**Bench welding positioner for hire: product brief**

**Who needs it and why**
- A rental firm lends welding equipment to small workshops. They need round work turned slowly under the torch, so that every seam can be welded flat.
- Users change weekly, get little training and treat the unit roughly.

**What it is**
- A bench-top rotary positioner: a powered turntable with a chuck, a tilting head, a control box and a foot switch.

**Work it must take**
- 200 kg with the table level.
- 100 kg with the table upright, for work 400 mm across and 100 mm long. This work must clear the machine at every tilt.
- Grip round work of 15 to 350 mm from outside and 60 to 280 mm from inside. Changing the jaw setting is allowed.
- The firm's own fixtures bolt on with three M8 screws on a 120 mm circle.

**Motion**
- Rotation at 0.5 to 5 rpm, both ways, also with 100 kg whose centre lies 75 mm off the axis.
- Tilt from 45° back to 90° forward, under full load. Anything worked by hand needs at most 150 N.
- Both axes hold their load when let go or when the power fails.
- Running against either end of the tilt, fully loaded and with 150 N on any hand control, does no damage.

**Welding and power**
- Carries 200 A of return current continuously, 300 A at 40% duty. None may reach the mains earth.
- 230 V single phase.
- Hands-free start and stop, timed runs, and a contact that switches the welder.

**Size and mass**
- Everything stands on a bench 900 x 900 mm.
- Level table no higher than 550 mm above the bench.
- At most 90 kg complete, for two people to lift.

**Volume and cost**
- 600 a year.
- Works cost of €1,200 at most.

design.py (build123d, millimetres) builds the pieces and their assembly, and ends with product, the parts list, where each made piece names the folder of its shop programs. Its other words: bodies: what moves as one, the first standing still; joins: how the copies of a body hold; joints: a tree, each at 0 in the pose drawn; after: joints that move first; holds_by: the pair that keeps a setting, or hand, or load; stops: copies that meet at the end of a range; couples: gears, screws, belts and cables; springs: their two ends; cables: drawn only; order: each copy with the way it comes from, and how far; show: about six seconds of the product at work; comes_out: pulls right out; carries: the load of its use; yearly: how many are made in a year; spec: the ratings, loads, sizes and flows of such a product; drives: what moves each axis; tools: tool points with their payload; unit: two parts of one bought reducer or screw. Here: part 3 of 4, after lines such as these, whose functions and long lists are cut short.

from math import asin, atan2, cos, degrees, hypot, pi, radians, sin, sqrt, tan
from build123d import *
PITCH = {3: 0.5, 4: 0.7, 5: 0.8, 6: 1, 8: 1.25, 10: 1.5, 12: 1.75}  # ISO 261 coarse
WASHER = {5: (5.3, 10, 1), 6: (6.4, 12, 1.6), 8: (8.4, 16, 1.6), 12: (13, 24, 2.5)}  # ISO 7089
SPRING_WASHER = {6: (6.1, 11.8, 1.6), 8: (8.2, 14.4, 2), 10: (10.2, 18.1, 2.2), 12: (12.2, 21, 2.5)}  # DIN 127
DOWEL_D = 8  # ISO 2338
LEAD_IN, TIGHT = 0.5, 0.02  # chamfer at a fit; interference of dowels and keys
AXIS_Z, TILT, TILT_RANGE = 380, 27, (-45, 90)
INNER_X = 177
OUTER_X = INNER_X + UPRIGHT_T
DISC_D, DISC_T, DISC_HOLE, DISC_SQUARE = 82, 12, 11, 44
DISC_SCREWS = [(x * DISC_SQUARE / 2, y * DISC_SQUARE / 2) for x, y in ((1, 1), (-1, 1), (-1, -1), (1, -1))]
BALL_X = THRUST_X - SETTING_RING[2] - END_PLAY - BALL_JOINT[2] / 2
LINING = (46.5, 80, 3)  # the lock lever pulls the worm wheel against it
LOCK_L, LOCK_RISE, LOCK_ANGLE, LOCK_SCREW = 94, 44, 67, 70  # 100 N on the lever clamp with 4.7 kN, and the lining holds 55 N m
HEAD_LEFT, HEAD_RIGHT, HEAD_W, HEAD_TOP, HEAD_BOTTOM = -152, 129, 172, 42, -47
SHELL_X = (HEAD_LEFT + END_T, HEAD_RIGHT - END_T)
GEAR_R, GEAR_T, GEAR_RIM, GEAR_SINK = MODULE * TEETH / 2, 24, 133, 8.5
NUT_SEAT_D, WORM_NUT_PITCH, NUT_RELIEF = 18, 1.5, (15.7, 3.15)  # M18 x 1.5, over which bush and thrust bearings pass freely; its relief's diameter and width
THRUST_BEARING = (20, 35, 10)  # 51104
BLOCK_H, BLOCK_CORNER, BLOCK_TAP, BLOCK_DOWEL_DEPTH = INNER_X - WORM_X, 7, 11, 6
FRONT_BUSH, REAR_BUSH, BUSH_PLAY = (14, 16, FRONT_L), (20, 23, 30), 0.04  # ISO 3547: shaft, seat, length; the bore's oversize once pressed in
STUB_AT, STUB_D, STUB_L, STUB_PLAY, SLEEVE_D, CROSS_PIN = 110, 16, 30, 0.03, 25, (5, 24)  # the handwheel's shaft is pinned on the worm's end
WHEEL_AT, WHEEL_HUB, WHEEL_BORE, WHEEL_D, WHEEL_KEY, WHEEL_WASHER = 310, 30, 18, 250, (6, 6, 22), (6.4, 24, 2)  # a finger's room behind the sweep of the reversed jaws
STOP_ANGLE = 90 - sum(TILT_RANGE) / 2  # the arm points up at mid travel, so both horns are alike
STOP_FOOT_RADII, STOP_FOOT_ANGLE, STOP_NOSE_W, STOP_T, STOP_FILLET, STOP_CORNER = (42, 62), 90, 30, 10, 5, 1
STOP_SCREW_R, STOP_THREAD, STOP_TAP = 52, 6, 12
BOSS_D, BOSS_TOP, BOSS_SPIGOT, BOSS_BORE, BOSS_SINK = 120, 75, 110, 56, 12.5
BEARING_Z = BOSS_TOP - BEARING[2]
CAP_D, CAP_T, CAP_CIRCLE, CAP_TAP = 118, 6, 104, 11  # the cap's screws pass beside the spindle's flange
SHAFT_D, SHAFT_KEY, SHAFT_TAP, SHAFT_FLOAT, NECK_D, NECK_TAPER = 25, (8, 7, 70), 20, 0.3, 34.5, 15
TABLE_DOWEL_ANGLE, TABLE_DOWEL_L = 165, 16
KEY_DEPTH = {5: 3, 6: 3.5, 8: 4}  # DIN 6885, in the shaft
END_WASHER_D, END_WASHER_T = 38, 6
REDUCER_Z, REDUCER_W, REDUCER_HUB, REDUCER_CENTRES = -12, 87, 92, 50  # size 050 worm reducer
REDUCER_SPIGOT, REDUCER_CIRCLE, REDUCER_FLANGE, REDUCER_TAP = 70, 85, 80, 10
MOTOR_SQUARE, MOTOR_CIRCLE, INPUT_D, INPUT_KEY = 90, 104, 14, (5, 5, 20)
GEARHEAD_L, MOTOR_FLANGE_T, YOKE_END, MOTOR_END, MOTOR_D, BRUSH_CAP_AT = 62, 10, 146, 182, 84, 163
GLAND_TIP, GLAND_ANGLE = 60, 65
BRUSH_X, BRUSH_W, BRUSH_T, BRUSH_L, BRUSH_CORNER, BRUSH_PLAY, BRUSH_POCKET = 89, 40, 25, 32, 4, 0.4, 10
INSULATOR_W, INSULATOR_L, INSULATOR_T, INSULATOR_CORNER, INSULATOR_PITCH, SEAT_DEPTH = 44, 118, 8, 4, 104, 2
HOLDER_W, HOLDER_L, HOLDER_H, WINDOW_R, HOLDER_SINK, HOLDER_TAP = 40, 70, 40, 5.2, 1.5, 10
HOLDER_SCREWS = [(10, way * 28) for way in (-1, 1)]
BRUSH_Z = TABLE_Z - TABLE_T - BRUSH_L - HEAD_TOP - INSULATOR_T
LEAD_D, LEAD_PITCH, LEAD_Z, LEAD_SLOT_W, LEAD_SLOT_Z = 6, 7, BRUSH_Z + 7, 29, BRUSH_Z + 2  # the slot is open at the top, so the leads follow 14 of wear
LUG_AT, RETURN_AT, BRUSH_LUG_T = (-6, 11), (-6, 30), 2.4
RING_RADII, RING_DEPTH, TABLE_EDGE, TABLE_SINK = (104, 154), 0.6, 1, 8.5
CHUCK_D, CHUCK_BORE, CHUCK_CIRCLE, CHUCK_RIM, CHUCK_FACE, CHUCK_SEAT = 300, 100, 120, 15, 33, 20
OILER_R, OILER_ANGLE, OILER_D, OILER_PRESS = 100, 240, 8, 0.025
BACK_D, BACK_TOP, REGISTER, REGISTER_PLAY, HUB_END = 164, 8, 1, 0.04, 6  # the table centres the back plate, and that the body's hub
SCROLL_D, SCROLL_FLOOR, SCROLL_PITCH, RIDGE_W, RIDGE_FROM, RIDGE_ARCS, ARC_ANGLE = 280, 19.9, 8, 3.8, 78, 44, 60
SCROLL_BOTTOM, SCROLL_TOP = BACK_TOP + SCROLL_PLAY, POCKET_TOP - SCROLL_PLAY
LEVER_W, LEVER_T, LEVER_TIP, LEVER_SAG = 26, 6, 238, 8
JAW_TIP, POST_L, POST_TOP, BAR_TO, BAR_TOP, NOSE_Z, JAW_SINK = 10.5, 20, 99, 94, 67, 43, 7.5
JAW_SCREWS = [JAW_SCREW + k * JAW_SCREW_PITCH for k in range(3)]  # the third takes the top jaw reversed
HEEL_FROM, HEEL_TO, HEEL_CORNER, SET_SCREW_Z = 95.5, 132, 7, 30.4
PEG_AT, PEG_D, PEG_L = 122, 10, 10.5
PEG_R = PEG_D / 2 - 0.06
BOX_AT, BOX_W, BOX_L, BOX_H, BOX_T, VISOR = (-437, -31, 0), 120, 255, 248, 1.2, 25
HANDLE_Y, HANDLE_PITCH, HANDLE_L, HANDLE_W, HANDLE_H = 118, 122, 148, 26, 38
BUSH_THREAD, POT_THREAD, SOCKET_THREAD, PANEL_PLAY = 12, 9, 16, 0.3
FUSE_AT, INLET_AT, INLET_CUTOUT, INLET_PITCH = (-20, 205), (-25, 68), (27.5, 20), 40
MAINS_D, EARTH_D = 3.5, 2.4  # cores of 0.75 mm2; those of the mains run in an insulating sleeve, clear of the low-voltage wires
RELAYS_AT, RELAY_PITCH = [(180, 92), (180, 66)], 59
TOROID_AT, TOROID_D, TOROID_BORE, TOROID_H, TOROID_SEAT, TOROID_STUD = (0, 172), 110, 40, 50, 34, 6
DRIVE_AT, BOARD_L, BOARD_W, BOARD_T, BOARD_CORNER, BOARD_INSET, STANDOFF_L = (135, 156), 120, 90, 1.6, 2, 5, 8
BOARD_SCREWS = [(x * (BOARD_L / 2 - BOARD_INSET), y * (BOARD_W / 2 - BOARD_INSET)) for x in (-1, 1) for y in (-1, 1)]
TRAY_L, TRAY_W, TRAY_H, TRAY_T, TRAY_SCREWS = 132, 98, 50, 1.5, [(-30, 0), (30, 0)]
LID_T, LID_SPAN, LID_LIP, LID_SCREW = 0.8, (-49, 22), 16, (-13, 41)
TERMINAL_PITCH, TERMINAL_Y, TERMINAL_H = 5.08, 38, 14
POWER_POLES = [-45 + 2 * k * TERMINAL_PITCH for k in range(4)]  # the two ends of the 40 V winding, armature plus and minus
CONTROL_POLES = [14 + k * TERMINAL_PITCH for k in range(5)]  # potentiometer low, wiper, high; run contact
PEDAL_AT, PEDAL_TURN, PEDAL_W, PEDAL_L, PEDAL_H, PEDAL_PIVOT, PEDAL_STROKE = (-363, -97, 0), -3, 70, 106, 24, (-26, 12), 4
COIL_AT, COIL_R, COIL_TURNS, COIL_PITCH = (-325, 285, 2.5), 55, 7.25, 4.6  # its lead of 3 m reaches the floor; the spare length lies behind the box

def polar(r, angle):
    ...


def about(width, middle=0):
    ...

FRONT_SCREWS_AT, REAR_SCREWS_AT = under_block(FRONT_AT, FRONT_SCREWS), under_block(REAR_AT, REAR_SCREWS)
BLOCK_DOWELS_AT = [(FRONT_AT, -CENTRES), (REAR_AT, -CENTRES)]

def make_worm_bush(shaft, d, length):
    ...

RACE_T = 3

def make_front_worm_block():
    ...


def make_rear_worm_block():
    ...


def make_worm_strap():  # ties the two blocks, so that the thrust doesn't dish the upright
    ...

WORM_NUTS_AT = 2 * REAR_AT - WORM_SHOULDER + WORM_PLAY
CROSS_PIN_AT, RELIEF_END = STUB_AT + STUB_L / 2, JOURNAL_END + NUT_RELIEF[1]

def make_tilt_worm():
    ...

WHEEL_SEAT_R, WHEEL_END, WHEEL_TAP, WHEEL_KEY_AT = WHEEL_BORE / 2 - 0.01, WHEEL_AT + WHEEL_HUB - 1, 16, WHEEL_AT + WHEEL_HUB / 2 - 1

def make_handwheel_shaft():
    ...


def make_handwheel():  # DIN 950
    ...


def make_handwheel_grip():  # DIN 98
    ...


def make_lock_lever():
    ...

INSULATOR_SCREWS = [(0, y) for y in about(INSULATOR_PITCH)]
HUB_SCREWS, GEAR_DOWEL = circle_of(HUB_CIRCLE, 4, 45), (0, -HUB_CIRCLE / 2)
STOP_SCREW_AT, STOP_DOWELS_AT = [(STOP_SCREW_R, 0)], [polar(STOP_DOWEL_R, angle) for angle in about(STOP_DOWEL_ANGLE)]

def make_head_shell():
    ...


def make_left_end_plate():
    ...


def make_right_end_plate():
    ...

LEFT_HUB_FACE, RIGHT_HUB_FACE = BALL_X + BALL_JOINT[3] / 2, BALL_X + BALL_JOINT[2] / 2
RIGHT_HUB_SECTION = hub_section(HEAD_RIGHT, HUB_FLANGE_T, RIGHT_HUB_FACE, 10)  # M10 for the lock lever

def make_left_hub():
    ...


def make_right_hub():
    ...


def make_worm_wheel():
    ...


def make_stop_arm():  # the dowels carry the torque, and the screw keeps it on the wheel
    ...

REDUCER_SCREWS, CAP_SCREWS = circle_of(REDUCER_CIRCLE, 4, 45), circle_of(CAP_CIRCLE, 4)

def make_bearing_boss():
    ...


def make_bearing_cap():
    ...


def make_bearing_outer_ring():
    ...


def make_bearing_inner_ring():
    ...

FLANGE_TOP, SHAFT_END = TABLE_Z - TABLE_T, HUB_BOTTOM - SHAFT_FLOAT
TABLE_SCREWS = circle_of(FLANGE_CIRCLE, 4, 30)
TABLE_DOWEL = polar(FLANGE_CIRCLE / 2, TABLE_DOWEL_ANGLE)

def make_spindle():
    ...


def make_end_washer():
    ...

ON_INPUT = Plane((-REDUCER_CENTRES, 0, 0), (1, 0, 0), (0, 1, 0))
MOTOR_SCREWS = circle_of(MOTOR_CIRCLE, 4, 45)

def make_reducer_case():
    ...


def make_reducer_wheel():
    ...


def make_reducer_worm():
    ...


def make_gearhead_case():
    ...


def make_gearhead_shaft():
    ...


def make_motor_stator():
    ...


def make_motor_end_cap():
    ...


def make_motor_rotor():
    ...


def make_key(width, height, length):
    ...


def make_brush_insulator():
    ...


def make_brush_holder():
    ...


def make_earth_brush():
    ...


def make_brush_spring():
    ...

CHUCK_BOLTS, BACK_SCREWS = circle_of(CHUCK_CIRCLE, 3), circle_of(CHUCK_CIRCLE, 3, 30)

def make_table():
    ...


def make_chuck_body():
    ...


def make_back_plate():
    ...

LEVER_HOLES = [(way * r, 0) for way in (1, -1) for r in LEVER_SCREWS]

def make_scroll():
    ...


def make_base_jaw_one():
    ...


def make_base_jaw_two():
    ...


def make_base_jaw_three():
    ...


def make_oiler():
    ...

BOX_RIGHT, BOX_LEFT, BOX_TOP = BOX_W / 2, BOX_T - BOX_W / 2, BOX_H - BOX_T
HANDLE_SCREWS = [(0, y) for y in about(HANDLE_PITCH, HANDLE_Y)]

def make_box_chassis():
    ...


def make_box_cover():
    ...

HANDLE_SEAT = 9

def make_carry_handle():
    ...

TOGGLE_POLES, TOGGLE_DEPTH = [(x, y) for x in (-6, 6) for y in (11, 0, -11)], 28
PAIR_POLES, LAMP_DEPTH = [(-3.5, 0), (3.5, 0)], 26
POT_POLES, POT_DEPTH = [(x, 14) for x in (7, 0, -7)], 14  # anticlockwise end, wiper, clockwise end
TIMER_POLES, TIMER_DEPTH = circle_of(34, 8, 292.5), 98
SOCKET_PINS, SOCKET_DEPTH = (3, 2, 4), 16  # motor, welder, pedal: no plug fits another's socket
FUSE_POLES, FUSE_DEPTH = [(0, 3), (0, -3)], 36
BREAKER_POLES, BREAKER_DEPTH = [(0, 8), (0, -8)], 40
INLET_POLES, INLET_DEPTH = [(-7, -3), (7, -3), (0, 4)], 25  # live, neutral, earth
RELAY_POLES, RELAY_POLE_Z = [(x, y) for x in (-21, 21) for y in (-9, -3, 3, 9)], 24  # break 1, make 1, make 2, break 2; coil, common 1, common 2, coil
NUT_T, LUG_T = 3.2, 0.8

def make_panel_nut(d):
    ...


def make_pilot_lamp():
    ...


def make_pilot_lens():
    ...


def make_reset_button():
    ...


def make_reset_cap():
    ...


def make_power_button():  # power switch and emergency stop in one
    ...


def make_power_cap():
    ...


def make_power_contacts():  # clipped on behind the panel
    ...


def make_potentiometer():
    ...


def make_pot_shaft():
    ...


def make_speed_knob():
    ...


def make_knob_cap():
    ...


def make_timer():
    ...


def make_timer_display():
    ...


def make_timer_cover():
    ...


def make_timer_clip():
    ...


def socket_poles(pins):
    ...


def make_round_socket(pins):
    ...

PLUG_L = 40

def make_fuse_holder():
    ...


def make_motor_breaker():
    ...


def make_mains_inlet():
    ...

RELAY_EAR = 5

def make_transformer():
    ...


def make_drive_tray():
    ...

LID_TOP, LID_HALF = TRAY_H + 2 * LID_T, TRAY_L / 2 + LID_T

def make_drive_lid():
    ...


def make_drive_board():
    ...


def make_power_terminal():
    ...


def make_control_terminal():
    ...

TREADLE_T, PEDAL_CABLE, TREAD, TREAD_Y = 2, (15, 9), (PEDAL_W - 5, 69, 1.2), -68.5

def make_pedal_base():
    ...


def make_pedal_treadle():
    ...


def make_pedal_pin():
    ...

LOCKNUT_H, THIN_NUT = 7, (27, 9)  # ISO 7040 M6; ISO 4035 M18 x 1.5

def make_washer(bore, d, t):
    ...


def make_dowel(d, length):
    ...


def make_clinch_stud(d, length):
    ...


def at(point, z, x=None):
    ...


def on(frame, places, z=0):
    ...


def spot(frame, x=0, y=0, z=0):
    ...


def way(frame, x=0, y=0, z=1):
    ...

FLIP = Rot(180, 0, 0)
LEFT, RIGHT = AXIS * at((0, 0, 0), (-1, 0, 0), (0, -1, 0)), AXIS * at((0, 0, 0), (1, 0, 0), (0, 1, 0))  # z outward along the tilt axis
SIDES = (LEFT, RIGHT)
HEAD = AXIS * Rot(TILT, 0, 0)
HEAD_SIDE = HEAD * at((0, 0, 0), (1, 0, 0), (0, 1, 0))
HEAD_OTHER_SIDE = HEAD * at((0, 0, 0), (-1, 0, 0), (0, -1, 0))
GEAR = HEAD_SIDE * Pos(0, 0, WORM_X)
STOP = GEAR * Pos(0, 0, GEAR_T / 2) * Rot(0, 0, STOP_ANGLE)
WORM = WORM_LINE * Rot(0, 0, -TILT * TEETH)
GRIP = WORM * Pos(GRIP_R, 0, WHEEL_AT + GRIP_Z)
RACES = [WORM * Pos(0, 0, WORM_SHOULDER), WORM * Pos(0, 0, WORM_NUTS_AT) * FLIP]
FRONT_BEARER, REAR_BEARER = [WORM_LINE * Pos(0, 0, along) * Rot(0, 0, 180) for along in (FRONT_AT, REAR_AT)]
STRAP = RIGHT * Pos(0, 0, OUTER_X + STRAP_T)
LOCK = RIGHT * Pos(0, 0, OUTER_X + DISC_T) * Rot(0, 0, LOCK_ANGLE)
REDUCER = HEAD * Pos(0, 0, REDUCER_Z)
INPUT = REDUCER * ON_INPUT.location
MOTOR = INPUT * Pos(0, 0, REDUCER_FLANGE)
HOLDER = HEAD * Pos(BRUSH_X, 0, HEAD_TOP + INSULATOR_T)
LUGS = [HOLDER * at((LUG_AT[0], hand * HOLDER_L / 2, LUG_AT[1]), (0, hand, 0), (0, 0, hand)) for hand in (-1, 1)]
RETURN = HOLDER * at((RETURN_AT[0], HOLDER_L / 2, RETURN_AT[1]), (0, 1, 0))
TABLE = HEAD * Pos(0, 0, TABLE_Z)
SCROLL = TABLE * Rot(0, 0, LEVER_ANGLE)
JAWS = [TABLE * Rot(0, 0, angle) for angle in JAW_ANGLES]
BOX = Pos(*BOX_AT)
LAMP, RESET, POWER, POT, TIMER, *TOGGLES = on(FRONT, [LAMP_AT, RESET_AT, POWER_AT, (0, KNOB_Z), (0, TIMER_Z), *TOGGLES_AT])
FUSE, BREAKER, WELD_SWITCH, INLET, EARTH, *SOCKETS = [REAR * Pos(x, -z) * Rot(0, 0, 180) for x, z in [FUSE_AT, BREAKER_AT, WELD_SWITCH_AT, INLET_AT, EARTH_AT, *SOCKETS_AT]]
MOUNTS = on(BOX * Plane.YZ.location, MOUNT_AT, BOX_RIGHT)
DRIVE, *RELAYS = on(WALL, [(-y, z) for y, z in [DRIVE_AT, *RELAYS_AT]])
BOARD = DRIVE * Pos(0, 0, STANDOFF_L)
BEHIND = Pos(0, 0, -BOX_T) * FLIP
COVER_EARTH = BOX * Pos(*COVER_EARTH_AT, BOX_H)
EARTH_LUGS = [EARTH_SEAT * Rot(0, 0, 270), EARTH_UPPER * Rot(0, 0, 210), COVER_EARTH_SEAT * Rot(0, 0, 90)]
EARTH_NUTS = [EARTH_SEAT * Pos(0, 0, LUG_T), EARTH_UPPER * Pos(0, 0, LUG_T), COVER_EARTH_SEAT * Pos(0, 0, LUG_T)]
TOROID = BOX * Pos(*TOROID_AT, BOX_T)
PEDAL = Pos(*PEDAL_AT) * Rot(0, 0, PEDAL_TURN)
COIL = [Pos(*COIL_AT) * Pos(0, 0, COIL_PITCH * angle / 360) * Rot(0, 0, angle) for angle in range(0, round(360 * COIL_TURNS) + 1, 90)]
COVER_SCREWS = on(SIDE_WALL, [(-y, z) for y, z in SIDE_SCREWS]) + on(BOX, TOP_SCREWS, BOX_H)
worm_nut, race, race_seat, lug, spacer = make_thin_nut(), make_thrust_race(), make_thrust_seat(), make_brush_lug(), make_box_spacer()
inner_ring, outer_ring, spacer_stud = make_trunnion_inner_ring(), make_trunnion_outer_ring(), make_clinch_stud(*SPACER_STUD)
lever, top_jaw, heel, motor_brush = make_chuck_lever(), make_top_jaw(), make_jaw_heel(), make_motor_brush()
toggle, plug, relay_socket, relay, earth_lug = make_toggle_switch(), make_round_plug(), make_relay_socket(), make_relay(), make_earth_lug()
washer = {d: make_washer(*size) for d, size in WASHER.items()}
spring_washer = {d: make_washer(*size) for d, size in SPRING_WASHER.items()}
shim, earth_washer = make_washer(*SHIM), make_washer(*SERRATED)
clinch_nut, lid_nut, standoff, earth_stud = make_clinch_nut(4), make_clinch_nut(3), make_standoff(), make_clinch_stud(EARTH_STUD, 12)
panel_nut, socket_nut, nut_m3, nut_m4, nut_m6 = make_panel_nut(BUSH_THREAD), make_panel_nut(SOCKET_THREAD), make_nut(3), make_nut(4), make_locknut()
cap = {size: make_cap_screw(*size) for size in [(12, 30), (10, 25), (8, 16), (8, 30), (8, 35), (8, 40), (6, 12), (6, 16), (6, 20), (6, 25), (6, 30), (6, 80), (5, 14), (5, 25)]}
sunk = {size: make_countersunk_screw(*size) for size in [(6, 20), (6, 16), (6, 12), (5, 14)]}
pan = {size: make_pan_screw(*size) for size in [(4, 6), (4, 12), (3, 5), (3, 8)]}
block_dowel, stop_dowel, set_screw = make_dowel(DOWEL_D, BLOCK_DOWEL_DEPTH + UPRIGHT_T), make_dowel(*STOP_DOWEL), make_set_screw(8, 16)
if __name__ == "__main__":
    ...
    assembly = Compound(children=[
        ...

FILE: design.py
        *[place * cap[8, 30] for side in SIDES for place in on(side, DISC_SCREWS, OUTER_X + DISC_T + WASHER[8][2] + SPRING_WASHER[8][2])],  # Disc screw
        FRONT_BEARER * make_front_worm_block(),  # Front worm block-1
        FRONT_BEARER * make_worm_bush(*FRONT_BUSH),  # Front worm bush-1
        REAR_BEARER * make_rear_worm_block(),  # Rear worm block-1
        REAR_BEARER * make_worm_bush(*REAR_BUSH),  # Rear worm bush-1
        *[place * block_dowel for place in on(RIGHT, BLOCK_DOWELS_AT, INNER_X - BLOCK_DOWEL_DEPTH)],  # Block dowel
        RIGHT * Pos(0, 0, OUTER_X) * make_worm_strap(),  # Worm strap-1
        *[place * washer[5] for place in on(STRAP, FRONT_SCREWS_AT)],  # Front block washer
        *[place * cap[5, 25] for place in on(STRAP, FRONT_SCREWS_AT, WASHER[5][2])],  # Front block screw
        *[place * washer[6] for place in on(STRAP, REAR_SCREWS_AT)],  # Rear block washer
        *[place * cap[6, 25] for place in on(STRAP, REAR_SCREWS_AT, WASHER[6][2])],  # Rear block screw
        WORM * make_tilt_worm(),  # Tilt worm-1
        *[place * race for place in RACES],  # Thrust race
        *[place * Pos(0, 0, THRUST_BEARING[2] - RACE_T) * race_seat for place in RACES],  # Thrust seat
        *[WORM * Pos(0, 0, WORM_NUTS_AT + k * THIN_NUT[1]) * worm_nut for k in (0, 1)],  # Worm nut
        WORM * make_handwheel_shaft(),  # Handwheel shaft-1
        WORM * at((-CROSS_PIN[1] / 2, 0, CROSS_PIN_AT), (1, 0, 0)) * make_dowel(*CROSS_PIN),  # Cross pin-1
        WORM * Pos(WHEEL_BORE / 2 - KEY_DEPTH[6], 0, WHEEL_KEY_AT) * make_key(*WHEEL_KEY),  # Handwheel key-1
        WORM * Pos(0, 0, WHEEL_AT) * make_handwheel(),  # Handwheel-1
        GRIP * make_handwheel_grip(),  # Handwheel grip-1
        WORM * Pos(0, 0, WHEEL_AT + WHEEL_HUB) * make_washer(*WHEEL_WASHER),  # Handwheel washer-1
        WORM * Pos(0, 0, WHEEL_AT + WHEEL_HUB + WHEEL_WASHER[2]) * spring_washer[6],  # Handwheel spring washer-1
        WORM * Pos(0, 0, WHEEL_AT + WHEEL_HUB + WHEEL_WASHER[2] + SPRING_WASHER[6][2]) * cap[6, 16],  # Handwheel screw-1
        LOCK * make_lock_lever(),  # Lock lever-1
        HEAD * make_head_shell(),  # Head shell-1
        HEAD_SIDE * Pos(0, 0, HEAD_LEFT) * make_left_end_plate(),  # Left end plate-1
        HEAD_SIDE * Pos(0, 0, SHELL_X[1]) * make_right_end_plate(),  # Right end plate-1
        HEAD_OTHER_SIDE * make_left_hub(),  # Left hub-1
        *[place * sunk[6, 16] for place in on(HEAD_OTHER_SIDE, HUB_SCREWS, LEFT_HUB_FACE)],  # Hub screw
        HEAD_SIDE * make_right_hub(),  # Right hub-1
        *[side * Pos(0, 0, BALL_X) * outer_ring for side in (HEAD_OTHER_SIDE, HEAD_SIDE)],  # Trunnion outer ring
        GEAR * make_worm_wheel(),  # Worm wheel-1
        HEAD_SIDE * Pos(*GEAR_DOWEL, SHELL_X[1]) * make_dowel(DOWEL_D, 30),  # Wheel dowel-1
        *[place * cap[8, 35] for place in on(GEAR, HUB_SCREWS, GEAR_T / 2 - GEAR_SINK)],  # Wheel screw
        STOP * make_stop_arm(),  # Stop arm-1
        STOP * Pos(STOP_SCREW_R, 0, STOP_T) * sunk[STOP_THREAD, 20],  # Stop screw-1
        *[place * stop_dowel for place in on(STOP, STOP_DOWELS_AT, -GEAR_T)],  # Stop dowel
        GEAR * Pos(0, 0, GEAR_T / 2) * make_washer(*LINING),  # Lock lining-1
        HEAD * make_bearing_boss(),  # Bearing boss-1
        HEAD * Pos(0, 0, BEARING_Z) * make_bearing_outer_ring(),  # Bearing outer ring-1
        HEAD * Pos(0, 0, BEARING_Z) * make_bearing_inner_ring(),  # Bearing inner ring-1
        HEAD * Pos(0, 0, BOSS_TOP) * make_bearing_cap(),  # Bearing cap-1
        *[place * sunk[5, 14] for place in on(HEAD, CAP_SCREWS, BOSS_TOP + CAP_T)],  # Cap screw

        REDUCER * make_reducer_case(),  # Reducer case-1
        REDUCER * make_reducer_wheel(),  # Reducer wheel-1
        INPUT * make_reducer_worm(),  # Reducer worm-1
        *[place * cap[8, 40] for place in on(HEAD, REDUCER_SCREWS, BOSS_TOP - BOSS_SINK)],  # Reducer screw
        MOTOR * make_gearhead_case(),  # Gearhead case-1
        MOTOR * make_gearhead_shaft(),  # Gearhead shaft-1
        MOTOR * Pos(INPUT_D / 2 - KEY_DEPTH[5], 0, -19) * make_key(*INPUT_KEY),  # Gearhead key-1
        MOTOR * make_motor_stator(),  # Motor stator-1
        MOTOR * make_motor_rotor(),  # Motor rotor-1
        MOTOR * make_motor_end_cap(),  # Motor end cap-1
        *[MOTOR * Pos(0, 0, BRUSH_CAP_AT) * Rot(angle, 0, 0) * motor_brush for angle in (90, -90)],  # Motor brush
        *[place * cap[6, 80] for place in on(MOTOR, MOTOR_SCREWS, GEARHEAD_L + MOTOR_FLANGE_T)],  # Motor screw
        HEAD * make_spindle(),  # Spindle-1
        HEAD * Pos(SHAFT_D / 2 - KEY_DEPTH[8], 0, REDUCER_Z) * make_key(*SHAFT_KEY),  # Spindle key-1
        HEAD * Pos(*TABLE_DOWEL, FLANGE_TOP - TABLE_DOWEL_L / 2) * make_dowel(DOWEL_D, TABLE_DOWEL_L),  # Table dowel-1
        HEAD * Pos(0, 0, SHAFT_END - END_WASHER_T) * make_end_washer(),  # End washer-1
        HEAD * Pos(0, 0, SHAFT_END - END_WASHER_T) * FLIP * spring_washer[10],  # Spindle spring washer-1
        HEAD * Pos(0, 0, SHAFT_END - END_WASHER_T - SPRING_WASHER[10][2]) * FLIP * cap[10, 25],  # Spindle screw-1
        HOLDER * make_brush_insulator(),  # Brush insulator-1
        *[place * cap[5, 14] for place in on(HOLDER, INSULATOR_SCREWS, WASHER[5][2])],  # Insulator screw
        *[place * washer[5] for place in on(HOLDER, INSULATOR_SCREWS)],  # Insulator washer
        HOLDER * make_brush_holder(),  # Brush holder-1
        *[place * FLIP * sunk[5, 14] for place in on(HOLDER, HOLDER_SCREWS, HOLDER_SINK - INSULATOR_T)],  # Holder screw
        HOLDER * Pos(0, 0, BRUSH_Z) * make_earth_brush(),  # Earth brush-1
        HOLDER * Pos(0, 0, -SEAT_DEPTH) * make_brush_spring(),  # Brush spring-1
        *[place * lug for place in LUGS],  # Brush lug
        *[place * Pos(0, 0, BRUSH_LUG_T) * spring_washer[6] for place in LUGS],  # Lug spring washer
        *[place * Pos(0, 0, BRUSH_LUG_T + SPRING_WASHER[6][2]) * cap[6, 12] for place in LUGS],  # Lug screw
        RETURN * washer[8],  # Return washer-1
        RETURN * Pos(0, 0, WASHER[8][2]) * spring_washer[8],  # Return spring washer-1
        RETURN * Pos(0, 0, WASHER[8][2] + SPRING_WASHER[8][2]) * cap[8, 16],  # Return screw-1
        TABLE * make_table(),  # Table-1
        *[place * cap[8, 16] for place in on(TABLE, TABLE_SCREWS, -REGISTER - TABLE_SINK)],  # Table screw
        TABLE * make_chuck_body(),  # Chuck body-1
        TABLE * make_back_plate(),  # Back plate-1
        *[place * FLIP * sunk[6, 16] for place in on(TABLE, BACK_SCREWS, LEAD_IN - REGISTER)],  # Back plate screw
        *[place * cap[8, 30] for place in on(TABLE, CHUCK_BOLTS, CHUCK_SEAT)],  # Chuck bolt
        TABLE * Pos(*polar(OILER_R, OILER_ANGLE), CHUCK_FACE) * make_oiler(),  # Oiler-1
        SCROLL * make_scroll(),  # Scroll-1
        *[SCROLL * Pos(0, 0, SCROLL_BOTTOM - LEVER_T) * Rot(0, 0, angle) * lever for angle in (0, 180)],  # Chuck lever
        *[place * FLIP * sunk[6, 12] for place in on(SCROLL, LEVER_HOLES, SCROLL_BOTTOM - LEVER_T)],  # Lever screw
        JAWS[0] * make_base_jaw_one(),  # Base jaw one-1
        JAWS[1] * make_base_jaw_two(),  # Base jaw two-1
        JAWS[2] * make_base_jaw_three(),  # Base jaw three-1
        *[jaw * top_jaw for jaw in JAWS],  # Top jaw
        *[jaw * Pos(r, 0, BAR_TOP - JAW_SINK) * cap[6, 30] for jaw in JAWS for r in JAW_SCREWS[:2]],  # Jaw screw
        *[jaw * heel for jaw in JAWS],  # Jaw heel
        *[jaw * at((PEG_AT + PEG_R + 16, 0, SET_SCREW_Z), (1, 0, 0)) * set_screw for jaw in JAWS],  # Heel screw
        BOX * make_box_chassis(),  # Box chassis-1
        BOX * make_box_cover(),  # Box cover-1
        *[place * Pos(0, 0, -BOX_T) * spacer_stud for place in MOUNTS],  # Spacer stud
        *[place * spacer for place in MOUNTS],  # Box spacer
        *[place * Pos(0, 0, -2 * BOX_T) * FLIP * clinch_nut for place in COVER_SCREWS],  # Clinch nut
        *[place * pan[4, 6] for place in COVER_SCREWS],  # Cover screw
        BOX * Pos(0, HANDLE_Y, BOX_H) * make_carry_handle(),  # Carry handle-1
        *[place * cap[6, 20] for place in on(BOX, HANDLE_SCREWS, BOX_H + HANDLE_SEAT)],  # Handle screw
        *[place * FLIP * washer[6] for place in on(BOX, HANDLE_SCREWS, BOX_TOP)],  # Handle washer
        *[place * FLIP * nut_m6 for place in on(BOX, HANDLE_SCREWS, BOX_TOP - WASHER[6][2])],  # Handle nut
        *[place * toggle for place in (*TOGGLES, WELD_SWITCH)],  # Toggle switch
        *[place * panel_nut for place in TOGGLES],  # Panel nut
        LAMP * make_pilot_lamp(),  # Pilot lamp-1
        LAMP * make_pilot_lens(),  # Pilot lens-1
        RESET * make_reset_button(),  # Reset button-1
        RESET * make_reset_cap(),  # Reset cap-1
        POWER * make_power_button(),  # Power button-1
        POWER * make_power_cap(),  # Power cap-1
        POWER * make_power_contacts(),  # Power contacts-1
        FUSE * make_fuse_holder(),  # Fuse holder-1
        *[place * BEHIND * panel_nut for place in (LAMP, RESET, FUSE)],  # Panel nut
        BREAKER * make_motor_breaker(),  # Motor breaker-1
        *[place * panel_nut for place in (WELD_SWITCH, BREAKER)],  # Panel nut
        POT * make_potentiometer(),  # Potentiometer-1
        POT * make_pot_shaft(),  # Potentiometer shaft-1
        POT * make_panel_nut(POT_THREAD),  # Potentiometer nut-1
        POT * make_speed_knob(),  # Speed knob-1
        POT * make_knob_cap(),  # Knob cap-1
        TIMER * make_timer(),  # Timer-1
        TIMER * make_timer_display(),  # Timer display-1
        TIMER * make_timer_cover(),  # Timer cover-1
        TIMER * make_timer_clip(),  # Timer clip-1
        SOCKETS[0] * make_round_socket(SOCKET_PINS[0]),  # Motor socket-1
        SOCKETS[1] * make_round_socket(SOCKET_PINS[1]),  # Welder socket-1
        SOCKETS[2] * make_round_socket(SOCKET_PINS[2]),  # Pedal socket-1
        *[place * BEHIND * socket_nut for place in (*SOCKETS, POWER)],  # Socket nut
        SOCKETS[0] * plug,  # Motor plug-1
        SOCKETS[1] * plug,  # Welder plug-1
        SOCKETS[2] * plug,  # Pedal plug-1
        INLET * make_mains_inlet(),  # Mains inlet-1
        *[INLET * Pos(x, 0, 3) * pan[3, 8] for x in about(INLET_PITCH)],  # Inlet screw
        *[INLET * Pos(x, 0, 0) * BEHIND * nut_m3 for x in about(INLET_PITCH)],  # Inlet nut
        *[place * FLIP * earth_stud for place in (EARTH, COVER_EARTH)],  # Earth stud
        *[place * BEHIND * earth_washer for place in (EARTH, COVER_EARTH)],  # Earth washer
        *[place * earth_lug for place in EARTH_LUGS],  # Earth lug
        *[place * nut_m4 for place in EARTH_NUTS],  # Earth nut
        BOX * Pos(*TOROID_AT) * make_clinch_stud(TOROID_STUD, 45),  # Transformer stud-1
        TOROID * make_transformer(),  # Transformer-1
        TOROID * Pos(0, 0, TOROID_SEAT) * washer[6],  # Transformer washer-1
        TOROID * Pos(0, 0, TOROID_SEAT + WASHER[6][2]) * nut_m6,  # Transformer nut-1
        *[place * relay_socket for place in RELAYS],  # Relay socket
        *[place * relay for place in RELAYS],  # Relay
        *[place * Pos(x, 0, 0) * BEHIND * pan[4, 12] for place in RELAYS for x in about(RELAY_PITCH)],  # Relay screw
        *[place * Pos(x, 0, RELAY_EAR) * nut_m4 for place in RELAYS for x in about(RELAY_PITCH)],  # Relay nut
        DRIVE * make_drive_tray(),  # Drive tray-1
        *[place * clinch_nut for place in on(DRIVE, TRAY_SCREWS, TRAY_T)],  # Clinch nut
        *[place * BEHIND * pan[4, 6] for place in on(DRIVE, TRAY_SCREWS)],  # Tray screw
        *[place * standoff for place in on(DRIVE, BOARD_SCREWS)],  # Board standoff
        BOARD * make_drive_board(),  # Drive board-1
        BOARD * Pos(0, TERMINAL_Y, BOARD_T) * make_power_terminal(),  # Power terminal-1
        BOARD * Pos(0, TERMINAL_Y, BOARD_T) * make_control_terminal(),  # Control terminal-1
        *[place * pan[3, 5] for place in on(BOARD, BOARD_SCREWS, BOARD_T)],  # Board screw
        *[DRIVE * at((hand * (TRAY_L / 2 - TRAY_T), *LID_SCREW), (-hand, 0, 0)) * lid_nut for hand in (-1, 1)],  # Lid nut
        DRIVE * make_drive_lid(),  # Drive lid-1
        *[DRIVE * at((hand * LID_HALF, *LID_SCREW), (hand, 0, 0)) * pan[3, 5] for hand in (-1, 1)],  # Lid screw
        PEDAL * make_pedal_base(),  # Pedal base-1
        PEDAL * make_pedal_treadle(),  # Pedal treadle-1
        PEDAL * at((0, *PEDAL_PIVOT), (1, 0, 0)) * make_pedal_pin(),  # Pedal pin-1
    ])


# ---------------------------------------------------------------- wiring

# Rails: 230 V 50 Hz, 0.7 A, from the inlet through the 2 A fuse and the power button to the transformer, and nowhere else;
#   40 V, 4.5 A to the drive; on its board 52 V DC (66 V at most), chopped to 1-48 V, 3 A (5.1 A at most) for the armature,
#   12 V for the control and the run contact, and 5 V for the potentiometer;
#   24 V, 0.3 A for lamp, timer, pedal and the two relays. The power button latches when struck and cuts them all; it is the emergency stop.
# Motor: drive, 3 A thermal breaker, direction toggle, motor socket and a two-core cable. The drive holds the armature's voltage
#   and adds its I x R drop, so the speed stays as set under a load off centre. A relay on the board opens the armature's supply at every stop.
# Run: in Foot the pedal feeds both relay coils, and with Lock on relay 1 then holds them. In Auto the green button does, and relay 1
#   holds them until the timer's contact opens. So nothing starts by itself when the mains comes back.
#   Relay 1 starts the drive. Relay 2 closes the welder socket, unless the rear toggle is off for setting up.
#   The timer stays at zero while relay 2 rests, and in Foot.
# Earth: inlet, chassis stud, and from there a lead to the cover's stud. Frame, head and table carry the welding potential and are
#   kept off the mains earth: the motor runs on the safety transformer, the box hangs on insulating spacers, and the feet stand on laminate pads.
# Welding return: table, brush, four leads of 16 mm2, holder, M8 screw; 200 A, 300 A at 40% duty.

def pole(frame, places, z, outward=-1):
    """Terminals as (point, the way a wire leaves)."""
    return [(spot(frame, x, y, z), way(frame, z=outward)) for x, y in places]


def wire(colour, start, end, *via, d=1.6):
    """A wire in the box, by way of places in the box's coordinates."""
    points = [start[0], *[spot(BOX, *place) for place in via], end[0]]
    ways = [start[1], *[list((Vector(*c) - Vector(*a)).normalized()) for a, c in zip(points, points[2:])], [-v for v in end[1]]]
    return {"d": d, "finish": f"{colour} plastic", "through": [["frame", point, heading] for point, heading in zip(points, ways)]}


X, Y, Z, MINUS_X, MINUS_Y, MINUS_Z = [1, 0, 0], [0, 1, 0], [0, 0, 1], [-1, 0, 0], [0, -1, 0], [0, 0, -1]
power, mode, latch, turn, weld = [pole(place, TOGGLE_POLES, -TOGGLE_DEPTH) for place in (POWER, *TOGGLES, WELD_SWITCH)]
lamp, reset = [pole(place, PAIR_POLES, -LAMP_DEPTH) for place in (LAMP, RESET)]
pot, timer = pole(POT, POT_POLES, -POT_DEPTH), [None, *pole(TIMER, TIMER_POLES, -TIMER_DEPTH)]
motor, welder, pedal = [pole(place, socket_poles(pins), -SOCKET_DEPTH) for place, pins in zip(SOCKETS, SOCKET_PINS)]
fuse, breaker, inlet = pole(FUSE, FUSE_POLES, -FUSE_DEPTH), pole(BREAKER, BREAKER_POLES, -BREAKER_DEPTH), pole(INLET, INLET_POLES, -INLET_DEPTH)
run, torch = [pole(place, RELAY_POLES, RELAY_POLE_Z, 1) for place in RELAYS]
winding = [(spot(TOROID, *polar(TOROID_D / 2, angle), TOROID_H / 2), way(TOROID, *polar(1, angle), 0)) for angle in (218, 226, 314, 322, 238, 302)]  # 230, 40 and 24 V
earth = [(spot(place, 0, 16, 2.2), way(place, 0, 1, 0)) for place in EARTH_LUGS]
drive, control = [[(spot(BOARD, x, TERMINAL_Y + 1, BOARD_T + 4.5), way(BOARD, 0, 1, 0)) for x in poles] for poles in (POWER_POLES, CONTROL_POLES)]

WIRES = [
    # mains, through fuse and power button
    wire("brown", inlet[0], fuse[1], (-19, 210, 85), (-21, 199, 160), d=MAINS_D),
    wire("brown", fuse[0], power[1], (-17, 196, 209), (8, 81, 220), d=MAINS_D),
    wire("blue", inlet[1], power[4], (-31, 207, 85), (-22, 112, 179), (4, 61, 217), d=MAINS_D),
    wire("brown", power[0], winding[0], (2, 51, 204), (-22, 62, 186), (-47, 110, 72), d=MAINS_D),
    wire("blue", power[3], winding[1], (19, 53, 221), (-10, 74, 212), (-43, 109, 69), d=MAINS_D),
    wire("green-yellow", inlet[2], earth[0], (-18, 219, 77), (-5, 224, 80), d=EARTH_D),
    wire("green-yellow", earth[1], earth[2], (15, 236, 110), (13, 228, 200), (-30, 200, 230), d=EARTH_D),
    # 24 V to timer, pedal, lamp and coils
    wire("red", winding[4], timer[7], (-25, 110, 31)),
    wire("red", timer[7], timer[8], (-15, 108, 33), (-7, 108, 28)),
    wire("red", timer[8], pedal[1], (-7, 117, 50), (-6, 195, 81)),
    wire("red", timer[7], lamp[1], (-13, 102, 72), (-20, 49, 181)),
    wire("blue", winding[5], timer[2], (25, 110, 31)),
    wire("blue", timer[2], lamp[0], (6, 104, 72), (-31, 46, 186)),
    wire("blue", timer[2], run[4], (17, 112, 50), (22, 148, 74)),
    wire("blue", run[4], torch[4], (24, 159, 69)),
    # run circuit
    wire("black", timer[5], reset[0], (-8, 104, 75), (-2, 47, 184)),
    wire("black", reset[1], mode[0], (-18, 42, 186)),
    wire("black", timer[5], run[6], (0, 115, 65), (20, 150, 92)),
    wire("black", run[2], mode[0], (-2, 200, 112), (-20, 60, 165)),
    wire("black", mode[0], latch[1], (-20, 42, 165)),
    wire("black", mode[2], latch[2], (-22, 40, 147)),
    wire("black", latch[2], pedal[3], (-4, 61, 141), (-10, 188, 112)),
    wire("black", mode[1], run[7], (-32, 51, 151), (0, 134, 102)),
    wire("black", run[7], torch[7], (23, 155, 84)),
    wire("yellow", torch[6], timer[3], (20, 150, 66), (16, 115, 56)),
    wire("yellow", torch[3], timer[1], (2, 199, 71), (-8, 192, 68), (0, 120, 53)),
    wire("yellow", timer[3], mode[4], (10, 108, 70), (-18, 55, 140)),
    wire("yellow", timer[1], mode[5], (-2, 112, 62), (-22, 58, 130)),
    wire("black", run[1], control[3], (-2, 200, 112), (0, 170, 195), (25, 125, 214)),
    wire("black", run[5], control[4], (2, 155, 98), (-2, 130, 190), (25, 108, 214)),
    wire("white", torch[1], weld[1], (19, 206, 73), (18, 212, 150)),
    wire("white", weld[0], welder[0], (15, 216, 178)),
    wire("white", torch[5], welder[1], (10, 155, 66), (-10, 170, 80), (-4, 223, 148)),
    # supply, speed setting, and the armature through the reversing toggle
    wire("orange", winding[2], drive[0], (30, 120, 49), (-2, 147, 110), (1, 165, 186)),
    wire("orange", winding[3], drive[1], (37, 125, 47), (1, 143, 102), (0, 159, 186)),
    wire("yellow", pot[0], control[0], (7, 40, 140), (-6, 66, 190), (22, 100, 213)),
    wire("yellow", pot[1], control[1], (2, 33, 140), (-4, 63, 190), (22, 95, 213)),
    wire("yellow", pot[2], control[2], (-4, 32, 146), (-2, 60, 190), (22, 90, 213)),
    wire("red", drive[2], breaker[0], (38, 160, 214), (36, 207, 212), (34, 207, 150)),
    wire("red", breaker[1], turn[1], (12, 208, 114), (-3, 195, 118), (-2, 75, 152)),
    wire("black", drive[3], turn[4], (43, 119, 211), (41, 68, 207)),
    wire("red", turn[0], turn[5], (33, 39, 158)),
    wire("black", turn[2], turn[3], (30, 37, 156)),
    wire("red", turn[0], motor[1], (1, 66, 163), (-6, 153, 144)),
    wire("black", turn[2], motor[2], (1, 66, 143), (-7, 180, 133)),
]

CABLES = [
    {"d": 7, "finish": "black rubber", "through": [  # motor, 2 x 1 mm2, with a loop on the bench for the tilt
        ["frame", spot(SOCKETS[0], z=PLUG_L), Y], ["frame", [-432, 340, 60], [0.1, 0.3, -1]], ["frame", [-400, 400, 5], [1, 0.7, 0]], ["frame", [-345, 375, 40], [0, -1, 0.9]],
        ["frame", [-345, 290, 135], [0.5, -0.6, 0.7]], ["frame", [-301, 260, 167], [1, -0.1, 0.25]], ["frame", [-228, 260, 190], [1, 0, 0.6]], ["frame", [-117, 260, 280], [1, 0.1, 0.85]],
        ["head", spot(MOTOR, *polar(GLAND_TIP, GLAND_ANGLE), BRUSH_CAP_AT), way(MOTOR, *polar(-1, GLAND_ANGLE), 0)]]},
    {"d": 4.5, "finish": "black rubber", "through": [  # pedal, 2 x 0.5 mm2
        ["frame", spot(PEDAL, PEDAL_CABLE[0], 4, PEDAL_CABLE[1]), way(PEDAL, 0, 1, 0)], ["frame", [-341, -40, 4], [0.1, 1, -0.03]], ["frame", [-334, 65, 2.5], [0.03, 1, 0]],
        *[["frame", spot(place, COIL_R), way(place, 0, 1, 0)] for place in COIL],
        ["frame", [-415, 320, 60], [-1, -0.7, 0.9]], ["frame", spot(SOCKETS[2], z=PLUG_L), MINUS_Y]]},
    *[{"d": LEAD_D, "finish": "black fabric", "through": [  # brush leads, each with a slack loop
        *[["head", spot(HOLDER, x, hand * (k + 0.5) * LEAD_PITCH, LEAD_Z), way(HOLDER, 1, 0, 0)] for x in (BRUSH_T / 2, HOLDER_W / 2 + 1)],
        ["head", spot(HOLDER, HOLDER_W / 2 + 21 - 7 * k, hand * (21 + 3 * k), LEAD_Z - 8 + 8 * k), way(HOLDER, 0, hand, -0.3)],
        ["head", spot(HOLDER, LUG_AT[0] + 28, hand * (HOLDER_L / 2 + 4), LUG_AT[1] - 4 + 8 * k), way(HOLDER, -1, 0, 0)]]} for hand in (-1, 1) for k in (0, 1)],
]


# ---------------------------------------------------------------- product

def made(name, material, finish):
    return {name: {"folder": name.lower().replace(" ", "_"), "material": material, "finish": finish}}


def bought(what, finish, grams, material="steel", threads=()):
    return {"bought": what, "finish": finish, "material": material, "grams": grams, **({"threads": list(threads)} if threads else {})}


def standard(what, finish="zinc steel"):
    return {"bought": what, "finish": finish}


def thread(male, d, pitch, z0, z1, x=0, y=0):
    return {"male": male, "d": d, "pitch": pitch, "from": [x, y, z0], "to": [x, y, z1]}


def copies(name, *numbers):
    """One number: so many copies. Two: from the first to the second."""
    first, last = numbers if len(numbers) == 2 else (1, *numbers)
    return [f"{name}-{k}" for k in range(first, last + 1)]


def ones(*names):
    return [f"{name}-1" for name in names]


def put(names, side=None, travel=40, **more):
    return {"put": [names] if isinstance(names, str) else names, **({"from": side, "travel": travel} if side else {}), **more}


BLUE, BLACK, DARK = "#12a6e4 paint", "#1d1d20 paint", "blackened steel"
S235, S355, C45, BAR, ALLOY, ACETAL = "mild steel S235", "structural steel S355", "steel C45", "free-cutting steel 11SMnPb30", "alloy steel 42CrMo4", "acetal (POM)"
WORM_REDUCER = "worm reducer NMRV050, 60:1, hollow output 25, input 14 with a 90 square flange, oil filled"
GEAR_MOTOR = "DC gear motor 48 V 120 W 1800 rpm, 90 flange, with planetary gearbox 6:1"
SPINDLE_BEARING, FOOT_SWITCH = "ball bearing 6007-2RS, 35 x 62 x 14", "foot switch 250 V 10 A, sprung, with its lead of 3 m"
TRUNNION_BEARING, WORM_BEARING = "spherical plain bearing GE20C, 20 x 35 x 16, PTFE-lined", "thrust ball bearing 51104, 20 x 35 x 10, greased"
HANDWHEEL = "three-spoke handwheel DIN 950, 250, bore 18 with keyway, with a revolving grip"
STOP_BUTTON = "emergency stop button, red head 30 on a yellow collar, latching, twist to release, M16 bush"
PILOT, BUTTON, KNOB = "pilot lamp 24 V, red, M12", "push button 250 V 3 A, green, M12", "push-on control knob 29, for a knurled 6 shaft"
POTENTIOMETER, TIME_RELAY, RELAY = "potentiometer 1 k 2 W, insulated knurled 6 shaft", "digital timer DH48S, 24 V AC, with socket and cover", "relay MY2, coil 24 V AC, 5 A, in its socket"

TOP, UNDER, BACK, FORTH = way(HEAD), way(HEAD, z=-1), way(HEAD, 0, 1, 0), way(HEAD, 0, -1, 0)
BASE_JAWS = ones("Base jaw one", "Base jaw two", "Base jaw three")
TILT_DOWN, TILT_UP = TILT_RANGE[0] - TILT, TILT_RANGE[1] - TILT
JAW_RATIO = -SCROLL_PITCH / 360
UNLOCKED, LOCK_ENGAGED = 90, RIGHT_HUB_SECTION[-1][1] - (OUTER_X + DISC_T - LOCK_SCREW)
LEADS = ("Motor", "Welder", "Pedal")
TIE_SET = ("Tie washer", "Tie spring washer", "Tie screw")


def side_frame(k, name, ring, outward):
    return {"group": f"side {k}", "steps": [put(f"Foot-{k}"), put(name, Z), put(ring, [-outward, 0, 0]),
                                              put(copies("Foot pad", 2 * k - 1, 2 * k), MINUS_Z), put(copies("Pad screw", 4 * k - 3, 4 * k), MINUS_Z)]}


def jaw_steps(k):
    outward = way(JAWS[k - 1], 1, 0, 0)
    return [put(f"Top jaw-{k}", TOP, 80), put(copies("Jaw screw", 2 * k - 1, 2 * k), TOP), put(f"Jaw heel-{k}", TOP, 80), put(f"Heel screw-{k}", outward)]


product = {
    "name": "Rotary welding positioner, 200 kg",
    "yearly": 600,
    "pieces": {
        **made("Foot", S235, BLUE), **made("Foot pad", "phenolic laminate", "#d08a2a plastic"), **made("Left upright", S355, BLUE), **made("Right upright", S355, BLUE),
        **made("Pivot ring", S235, BLUE), **made("Stop ring", S235, BLUE), **made("Stop arm", S235, DARK),
        **made("Tie rod", BAR, DARK), **made("Box stud", BAR, DARK), **made("Trunnion disc", C45, DARK),
        **made("Front worm block", S235, DARK), **made("Rear worm block", S235, DARK),
        **made("Worm strap", S235, BLUE), **made("Tilt worm", C45, "steel"), **made("Handwheel shaft", BAR, DARK),
        **made("Head shell", S235, BLACK), **made("Left end plate", S235, BLACK), **made("Right end plate", S235, BLACK), **made("Left hub", S355, DARK), **made("Right hub", S355, DARK),
        **made("Bearing boss", S235, BLACK), **made("Bearing cap", S235, DARK), **made("Spindle", C45, DARK), **made("End washer", S235, DARK),
        **made("Brush insulator", "phenolic laminate", "#d08a2a plastic"), **made("Brush holder", "aluminium 6061-T6", "aluminium"), **made("Brush spring", "spring steel", "steel"),
        **made("Table", S235, "steel"), **made("Chuck body", "cast iron", "#0a7f68 paint"), **made("Back plate", S235, DARK), **made("Scroll", C45, DARK), **made("Chuck lever", S355, DARK),
        **made("Base jaw one", ALLOY, DARK), **made("Base jaw two", ALLOY, DARK), **made("Base jaw three", ALLOY, DARK), **made("Top jaw", ALLOY, "#6b5d58 steel"), **made("Jaw heel", ALLOY, DARK),
        **made("Box chassis", "steel DC01", BLUE), **made("Box cover", "steel DC01", BLUE), **made("Box spacer", ACETAL, "black plastic"),
        **made("Drive tray", "aluminium 5052-H32", "aluminium"), **made("Drive lid", "stainless steel 430", "stainless steel"), **made("Drive board", "FR4", "green"),
        "Handwheel": bought(HANDWHEEL, "black paint", 1100, "aluminium"), "Handwheel grip": bought(HANDWHEEL, "black plastic", 30, "PA6"),
        "Worm wheel": bought("catalogue worm wheel, aluminium bronze, throated, module 2.5, 50 teeth, right hand, for a worm of 30; bored 46 H7, drilled and reamed to order; greased with EP2", "bronze", 1900, "bronze",
                             [thread(False, STOP_THREAD, PITCH[STOP_THREAD], GEAR_T / 2, GEAR_T / 2 - STOP_TAP, *polar(STOP_SCREW_R, STOP_ANGLE))]),
        "Trunnion outer ring": bought(TRUNNION_BEARING, "steel", 33), "Trunnion inner ring": bought(TRUNNION_BEARING, "chrome", 32),
        "Thrust race": bought(WORM_BEARING, "steel", 25), "Thrust seat": bought(WORM_BEARING, "steel", 13),
        "Front worm bush": bought("wrapped bush ISO 3547, 14 x 16 x 15, PTFE on bronze", "bronze", 5, "bronze"), "Rear worm bush": bought("wrapped bush ISO 3547, 20 x 23 x 30, PTFE on bronze", "bronze", 23, "bronze"),
        "Worm nut": bought("thin hexagon nut ISO 4035 M18 x 1.5", "zinc steel", 28, threads=[thread(False, NUT_SEAT_D, WORM_NUT_PITCH, 0, THIN_NUT[1])]),
        "Lock lining": bought("friction lining of a torque limiter, 46.5 x 80 x 3, dry", "#4a4038 plastic", 18, "bakelite"),
        "Lock lever": bought("clamping lever M10 x 70, 95 long", "black paint", 190, threads=[thread(True, 10, PITCH[10], -30, -LOCK_SCREW)]),
        "Bearing outer ring": bought(SPINDLE_BEARING, "steel", 100), "Bearing inner ring": bought(SPINDLE_BEARING, "steel", 55),
        "Reducer case": bought(WORM_REDUCER, "#b9bcba paint", 1950, "aluminium", [thread(False, 8, PITCH[8], REDUCER_W / 2, REDUCER_W / 2 - REDUCER_TAP, x, y) for x, y in REDUCER_SCREWS] + [
            {"male": False, "d": 6, "pitch": 1, "from": spot(ON_INPUT.location, x, y, REDUCER_FLANGE), "to": spot(ON_INPUT.location, x, y, REDUCER_FLANGE - 10)} for x, y in MOTOR_SCREWS]),
        "Reducer wheel": bought(WORM_REDUCER, "bronze", 1080, "bronze"), "Reducer worm": bought(WORM_REDUCER, "steel", 470),
        "Gearhead case": bought(GEAR_MOTOR, "#b9bcba paint", 950, "aluminium"), "Gearhead shaft": bought(GEAR_MOTOR, "steel", 540),
        "Motor stator": bought(GEAR_MOTOR, "#232b3a paint", 1600), "Motor rotor": bought(GEAR_MOTOR, "copper", 1100),
        "Motor end cap": bought(GEAR_MOTOR, "#b4b5b6 paint", 280, "aluminium"), "Motor brush": bought(GEAR_MOTOR, "black plastic", 8, "bakelite"),
        "Gearhead key": bought(GEAR_MOTOR, "steel", 4),
        "Spindle key": bought("parallel key DIN 6885 A 8 x 7 x 70", "steel", 30), "Handwheel key": bought("parallel key DIN 6885 A 6 x 6 x 22", "steel", 6),
        "Earth brush": bought("copper-graphite brush 40 x 25 x 32, 300 A, with four leads", "copper", 170, "copper"),
        "Brush lug": bought("twin cable lug 2 x 16 mm2, M6, tinned", "copper", 20, "copper"),
        "Oiler": bought("press-in ball oiler 8", "brass", 3, "brass"),
        "Carry handle": bought("bridge handle, 122 between holes", "black plastic", 55, "PA6-GF30"),
        "Toggle switch": bought("toggle switch DPDT on-off-on, 250 V 15 A, M12 bush", "chrome", 30, threads=[thread(True, BUSH_THREAD, 0.75, 9, -BOX_T)]),
        "Pilot lamp": bought(PILOT, "black plastic", 5, "PA6", [thread(True, BUSH_THREAD, 0.75, 0, -10)]), "Pilot lens": bought(PILOT, "#d0202c plastic", 1, "PC"),
        "Reset button": bought(BUTTON, "black plastic", 6, "PA6", [thread(True, BUSH_THREAD, 0.75, 0, -10)]), "Reset cap": bought(BUTTON, "#089a4a plastic", 1, "PC"),
        "Power button": bought(STOP_BUTTON, "#f2c010 plastic", 15, "PA6", [thread(True, SOCKET_THREAD, 1, 0, -5)]), "Power cap": bought(STOP_BUTTON, "#d0202c plastic", 8, "PA6"),
        "Power contacts": bought("clip-on contact block for the emergency stop button, two break contacts, 250 V 10 A", "black plastic", 20, "PA6-GF30 V0"),
        "Fuse holder": bought("panel fuse holder with fuse 5 x 20, 250 V T2 A", "black plastic", 8, "bakelite", [thread(True, BUSH_THREAD, 0.75, 0, -10)]),
        "Motor breaker": bought("thermal circuit breaker 3 A, 50 V DC, push to reset, M12 bush", "black plastic", 18, "PA6-GF30 V0", [thread(True, BUSH_THREAD, 0.75, 9, -BOX_T)]),
        "Panel nut": bought("flanged panel nut M12 x 0.75", "chrome", 2, "brass", [thread(False, BUSH_THREAD, 0.75, 0, NUT_T)]),
        "Potentiometer": bought(POTENTIOMETER, "zinc steel", 20, threads=[thread(True, POT_THREAD, 0.75, 6, -BOX_T)]), "Potentiometer shaft": bought(POTENTIOMETER, "black plastic", 1, "PA6"),

        "Potentiometer nut": bought("flanged panel nut M9 x 0.75", "chrome", 2, "brass", [thread(False, POT_THREAD, 0.75, 0, NUT_T)]),
        "Speed knob": bought(KNOB, "black plastic", 8, "ABS"), "Knob cap": bought(KNOB, "aluminium", 1, "aluminium"),
        "Timer": bought(TIME_RELAY, "#c4c4c6 plastic", 170, "ABS V0"), "Timer display": bought(TIME_RELAY, "#6e2830 plastic", 1, "PC"), "Timer cover": bought(TIME_RELAY, "clear", 12, "PC"),
        "Timer clip": bought("panel clip for 48 x 48 instruments", "black plastic", 6, "PA6"),
        **{f"{name} socket": bought(f"panel socket GX16, {pins} poles, female, 7 A", "chrome", 10, "zinc", [thread(True, SOCKET_THREAD, 1, 0, -8), thread(True, SOCKET_THREAD, 1, 2, 9)])
           for name, pins in zip(LEADS, SOCKET_PINS)},
        "Socket nut": bought("flanged panel nut M16 x 1", "chrome", 3, "brass", [thread(False, SOCKET_THREAD, 1, 0, NUT_T)]),
        **{f"{name} plug": bought(f"keyed cable plug GX16, {pins} poles, with cord grip", "chrome", 16, "zinc", [thread(False, SOCKET_THREAD, 1, 3, 9)]) for name, pins in zip(LEADS, SOCKET_PINS)},
        "Mains inlet": bought("mains inlet IEC 60320 C14, 250 V 10 A", "black plastic", 12, "PA6-GF30 V0"),
        "Earth lug": bought("ring terminal M4", "brass", 1, "brass"), "Earth washer": bought("serrated lock washer DIN 6798 A M4, biting through the paint", "zinc steel", 0.2),
        "Transformer": bought("toroidal safety transformer 230 V to 40 V and 24 V, 225 VA, potted centre, with thermal fuse", "#c8b078 plastic", 2200, "copper"),
        "Relay socket": bought(RELAY, "black plastic", 35, "PA6-GF30 V0"), "Relay": bought(RELAY, "#d9d4c7 plastic", 35, "PC V0"),
        "Power terminal": bought("screw terminal, four poles at 10.16, 250 V 15 A", "#4fae4a plastic", 8, "PA6-GF30 V0"),
        "Control terminal": bought("screw terminal, five poles at 5.08, 250 V 15 A", "#4fae4a plastic", 7, "PA6-GF30 V0"),
        "Pedal base": bought(FOOT_SWITCH, "black plastic", 80, "ABS V0"), "Pedal treadle": bought(FOOT_SWITCH, "black plastic", 40, "ABS V0"), "Pedal pin": bought(FOOT_SWITCH, "zinc steel", 8),
        "Tie shim": bought("shim ring DIN 988 16 x 22 x 2", "zinc steel", 3), "Handwheel washer": bought("washer 6.4 x 24 x 2", "zinc steel", 6),
        "Setting ring": bought("shim ring DIN 988 20 x 28 x 1", "steel", 2),
        **{f"{name} spring washer": bought(f"spring washer DIN 127 M{d}", finish, grams) for name, d, finish, grams in (
            ("Tie", 12, DARK, 4), ("Spindle", 10, DARK, 2.5), ("Disc", 8, "zinc steel", 2), ("Return", 8, "zinc steel", 2), ("Lug", 6, "zinc steel", 1), ("Handwheel", 6, DARK, 1))},
        "Tie washer": standard("ISO7089 M12"), "Disc washer": standard("ISO7089 M8"), "Return washer": standard("ISO7089 M8"),
        "Front block washer": standard("ISO7089 M5"), "Rear block washer": standard("ISO7089 M6"), "Insulator washer": standard("ISO7089 M5"),
        "Handle washer": standard("ISO7089 M6"), "Transformer washer": standard("ISO7089 M6"),
        "Tie screw": standard("ISO4762 M12x30", DARK), "Stud screw": standard("ISO4762 M8x16", DARK), "Disc screw": standard("ISO4762 M8x30"),
        "Front block screw": standard("ISO4762 M5x25", DARK), "Rear block screw": standard("ISO4762 M6x25", DARK),
        "Handwheel screw": standard("ISO4762 M6x16", DARK), "Wheel screw": standard("ISO4762 M8x35", DARK), "Reducer screw": standard("ISO4762 M8x40", DARK), "Motor screw": standard("ISO4762 M6x80", DARK),
        "Spindle screw": standard("ISO4762 M10x25", DARK), "Insulator screw": standard("ISO4762 M5x14", DARK), "Lug screw": standard("ISO4762 M6x12"), "Return screw": standard("ISO4762 M8x16"),
        "Table screw": standard("ISO4762 M8x16"), "Chuck bolt": standard("ISO4762 M8x30"), "Jaw screw": standard("ISO4762 M6x30"), "Handle screw": standard("ISO4762 M6x20"),
        "Hub screw": standard("ISO10642 M6x16", DARK), "Cross pin": standard("ISO2338 5x24", "steel"), "Spacer stud": standard("STUD M6x12"),
        "Cap screw": standard("ISO10642 M5x14", DARK), "Holder screw": standard("ISO10642 M5x14"), "Back plate screw": standard("ISO10642 M6x16", DARK), "Lever screw": standard("ISO10642 M6x12", DARK),
        "Heel screw": standard("ISO4026 M8x16", DARK), "Block dowel": standard("ISO2338 8x10", "steel"), "Wheel dowel": standard("ISO2338 8x30", "steel"), "Table dowel": standard("ISO2338 8x16", "steel"),
        "Stop screw": standard("ISO10642 M6x20", DARK), "Stop dowel": standard("ISO2338 10x35", "steel"),
        "Pad screw": standard("ISO7045 M4x6"), "Cover screw": standard("ISO7045 M4x6"), "Tray screw": standard("ISO7045 M4x6"), "Relay screw": standard("ISO7045 M4x12"),
        "Inlet screw": standard("ISO7045 M3x8"), "Board screw": standard("ISO7045 M3x5"), "Lid screw": standard("ISO7045 M3x5"),
        "Handle nut": standard("ISO7040 M6"), "Transformer nut": standard("ISO7040 M6"), "Earth nut": standard("ISO4032 M4"), "Relay nut": standard("ISO4032 M4"), "Inlet nut": standard("ISO4032 M3"),
        "Clinch nut": standard("CLINCH M4"), "Lid nut": standard("CLINCH M3"), "Board standoff": standard("STANDOFF M3x8"), "Earth stud": standard("STUD M4x12"), "Transformer stud": standard("STUD M6x45"),
    },
    "bodies": {
        "frame": ones("Left upright", "Right upright"),
        "tilt worm": ones("Tilt worm", "Handwheel shaft", "Cross pin", "Handwheel key", "Handwheel", "Handwheel washer", "Handwheel spring washer", "Handwheel screw") + copies("Thrust race", 2) + copies("Worm nut", 2),
        "grip": ones("Handwheel grip"),
        "head": ones("Head shell", "Left end plate", "Right end plate", "Left hub", "Right hub", "Worm wheel", "Wheel dowel", "Stop arm", "Stop screw", "Lock lining", "Bearing boss", "Bearing outer ring", "Bearing cap",
                     "Reducer case", "Gearhead case", "Motor stator", "Motor end cap", "Brush insulator", "Brush holder", "Earth brush", "Brush spring", "Return washer", "Return spring washer", "Return screw")
        + [copy for name in ("Trunnion outer ring", "Stop dowel", "Motor brush", "Insulator screw", "Insulator washer", "Holder screw", "Brush lug", "Lug spring washer", "Lug screw") for copy in copies(name, 2)]
        + [copy for name in ("Hub screw", "Wheel screw", "Cap screw", "Reducer screw", "Motor screw") for copy in copies(name, 4)],
        "lock": ones("Lock lever"),
        "rotor": ones("Motor rotor"),
        "reducer input": ones("Reducer worm", "Gearhead shaft", "Gearhead key"),
        "table": ones("Table", "Spindle", "Spindle key", "End washer", "Spindle spring washer", "Spindle screw", "Bearing inner ring", "Reducer wheel", "Chuck body", "Back plate", "Oiler")
        + ones("Table dowel") + copies("Table screw", 4) + copies("Back plate screw", 3) + copies("Chuck bolt", 3),
        "scroll": ones("Scroll") + copies("Chuck lever", 2) + copies("Lever screw", 4),
        **{f"jaw {k}": [base, f"Top jaw-{k}", f"Jaw heel-{k}", f"Heel screw-{k}", *copies("Jaw screw", 2 * k - 1, 2 * k)] for k, base in enumerate(BASE_JAWS, 1)},
        "knob": ones("Potentiometer shaft", "Speed knob", "Knob cap"),
        "treadle": ones("Pedal treadle"),
    },
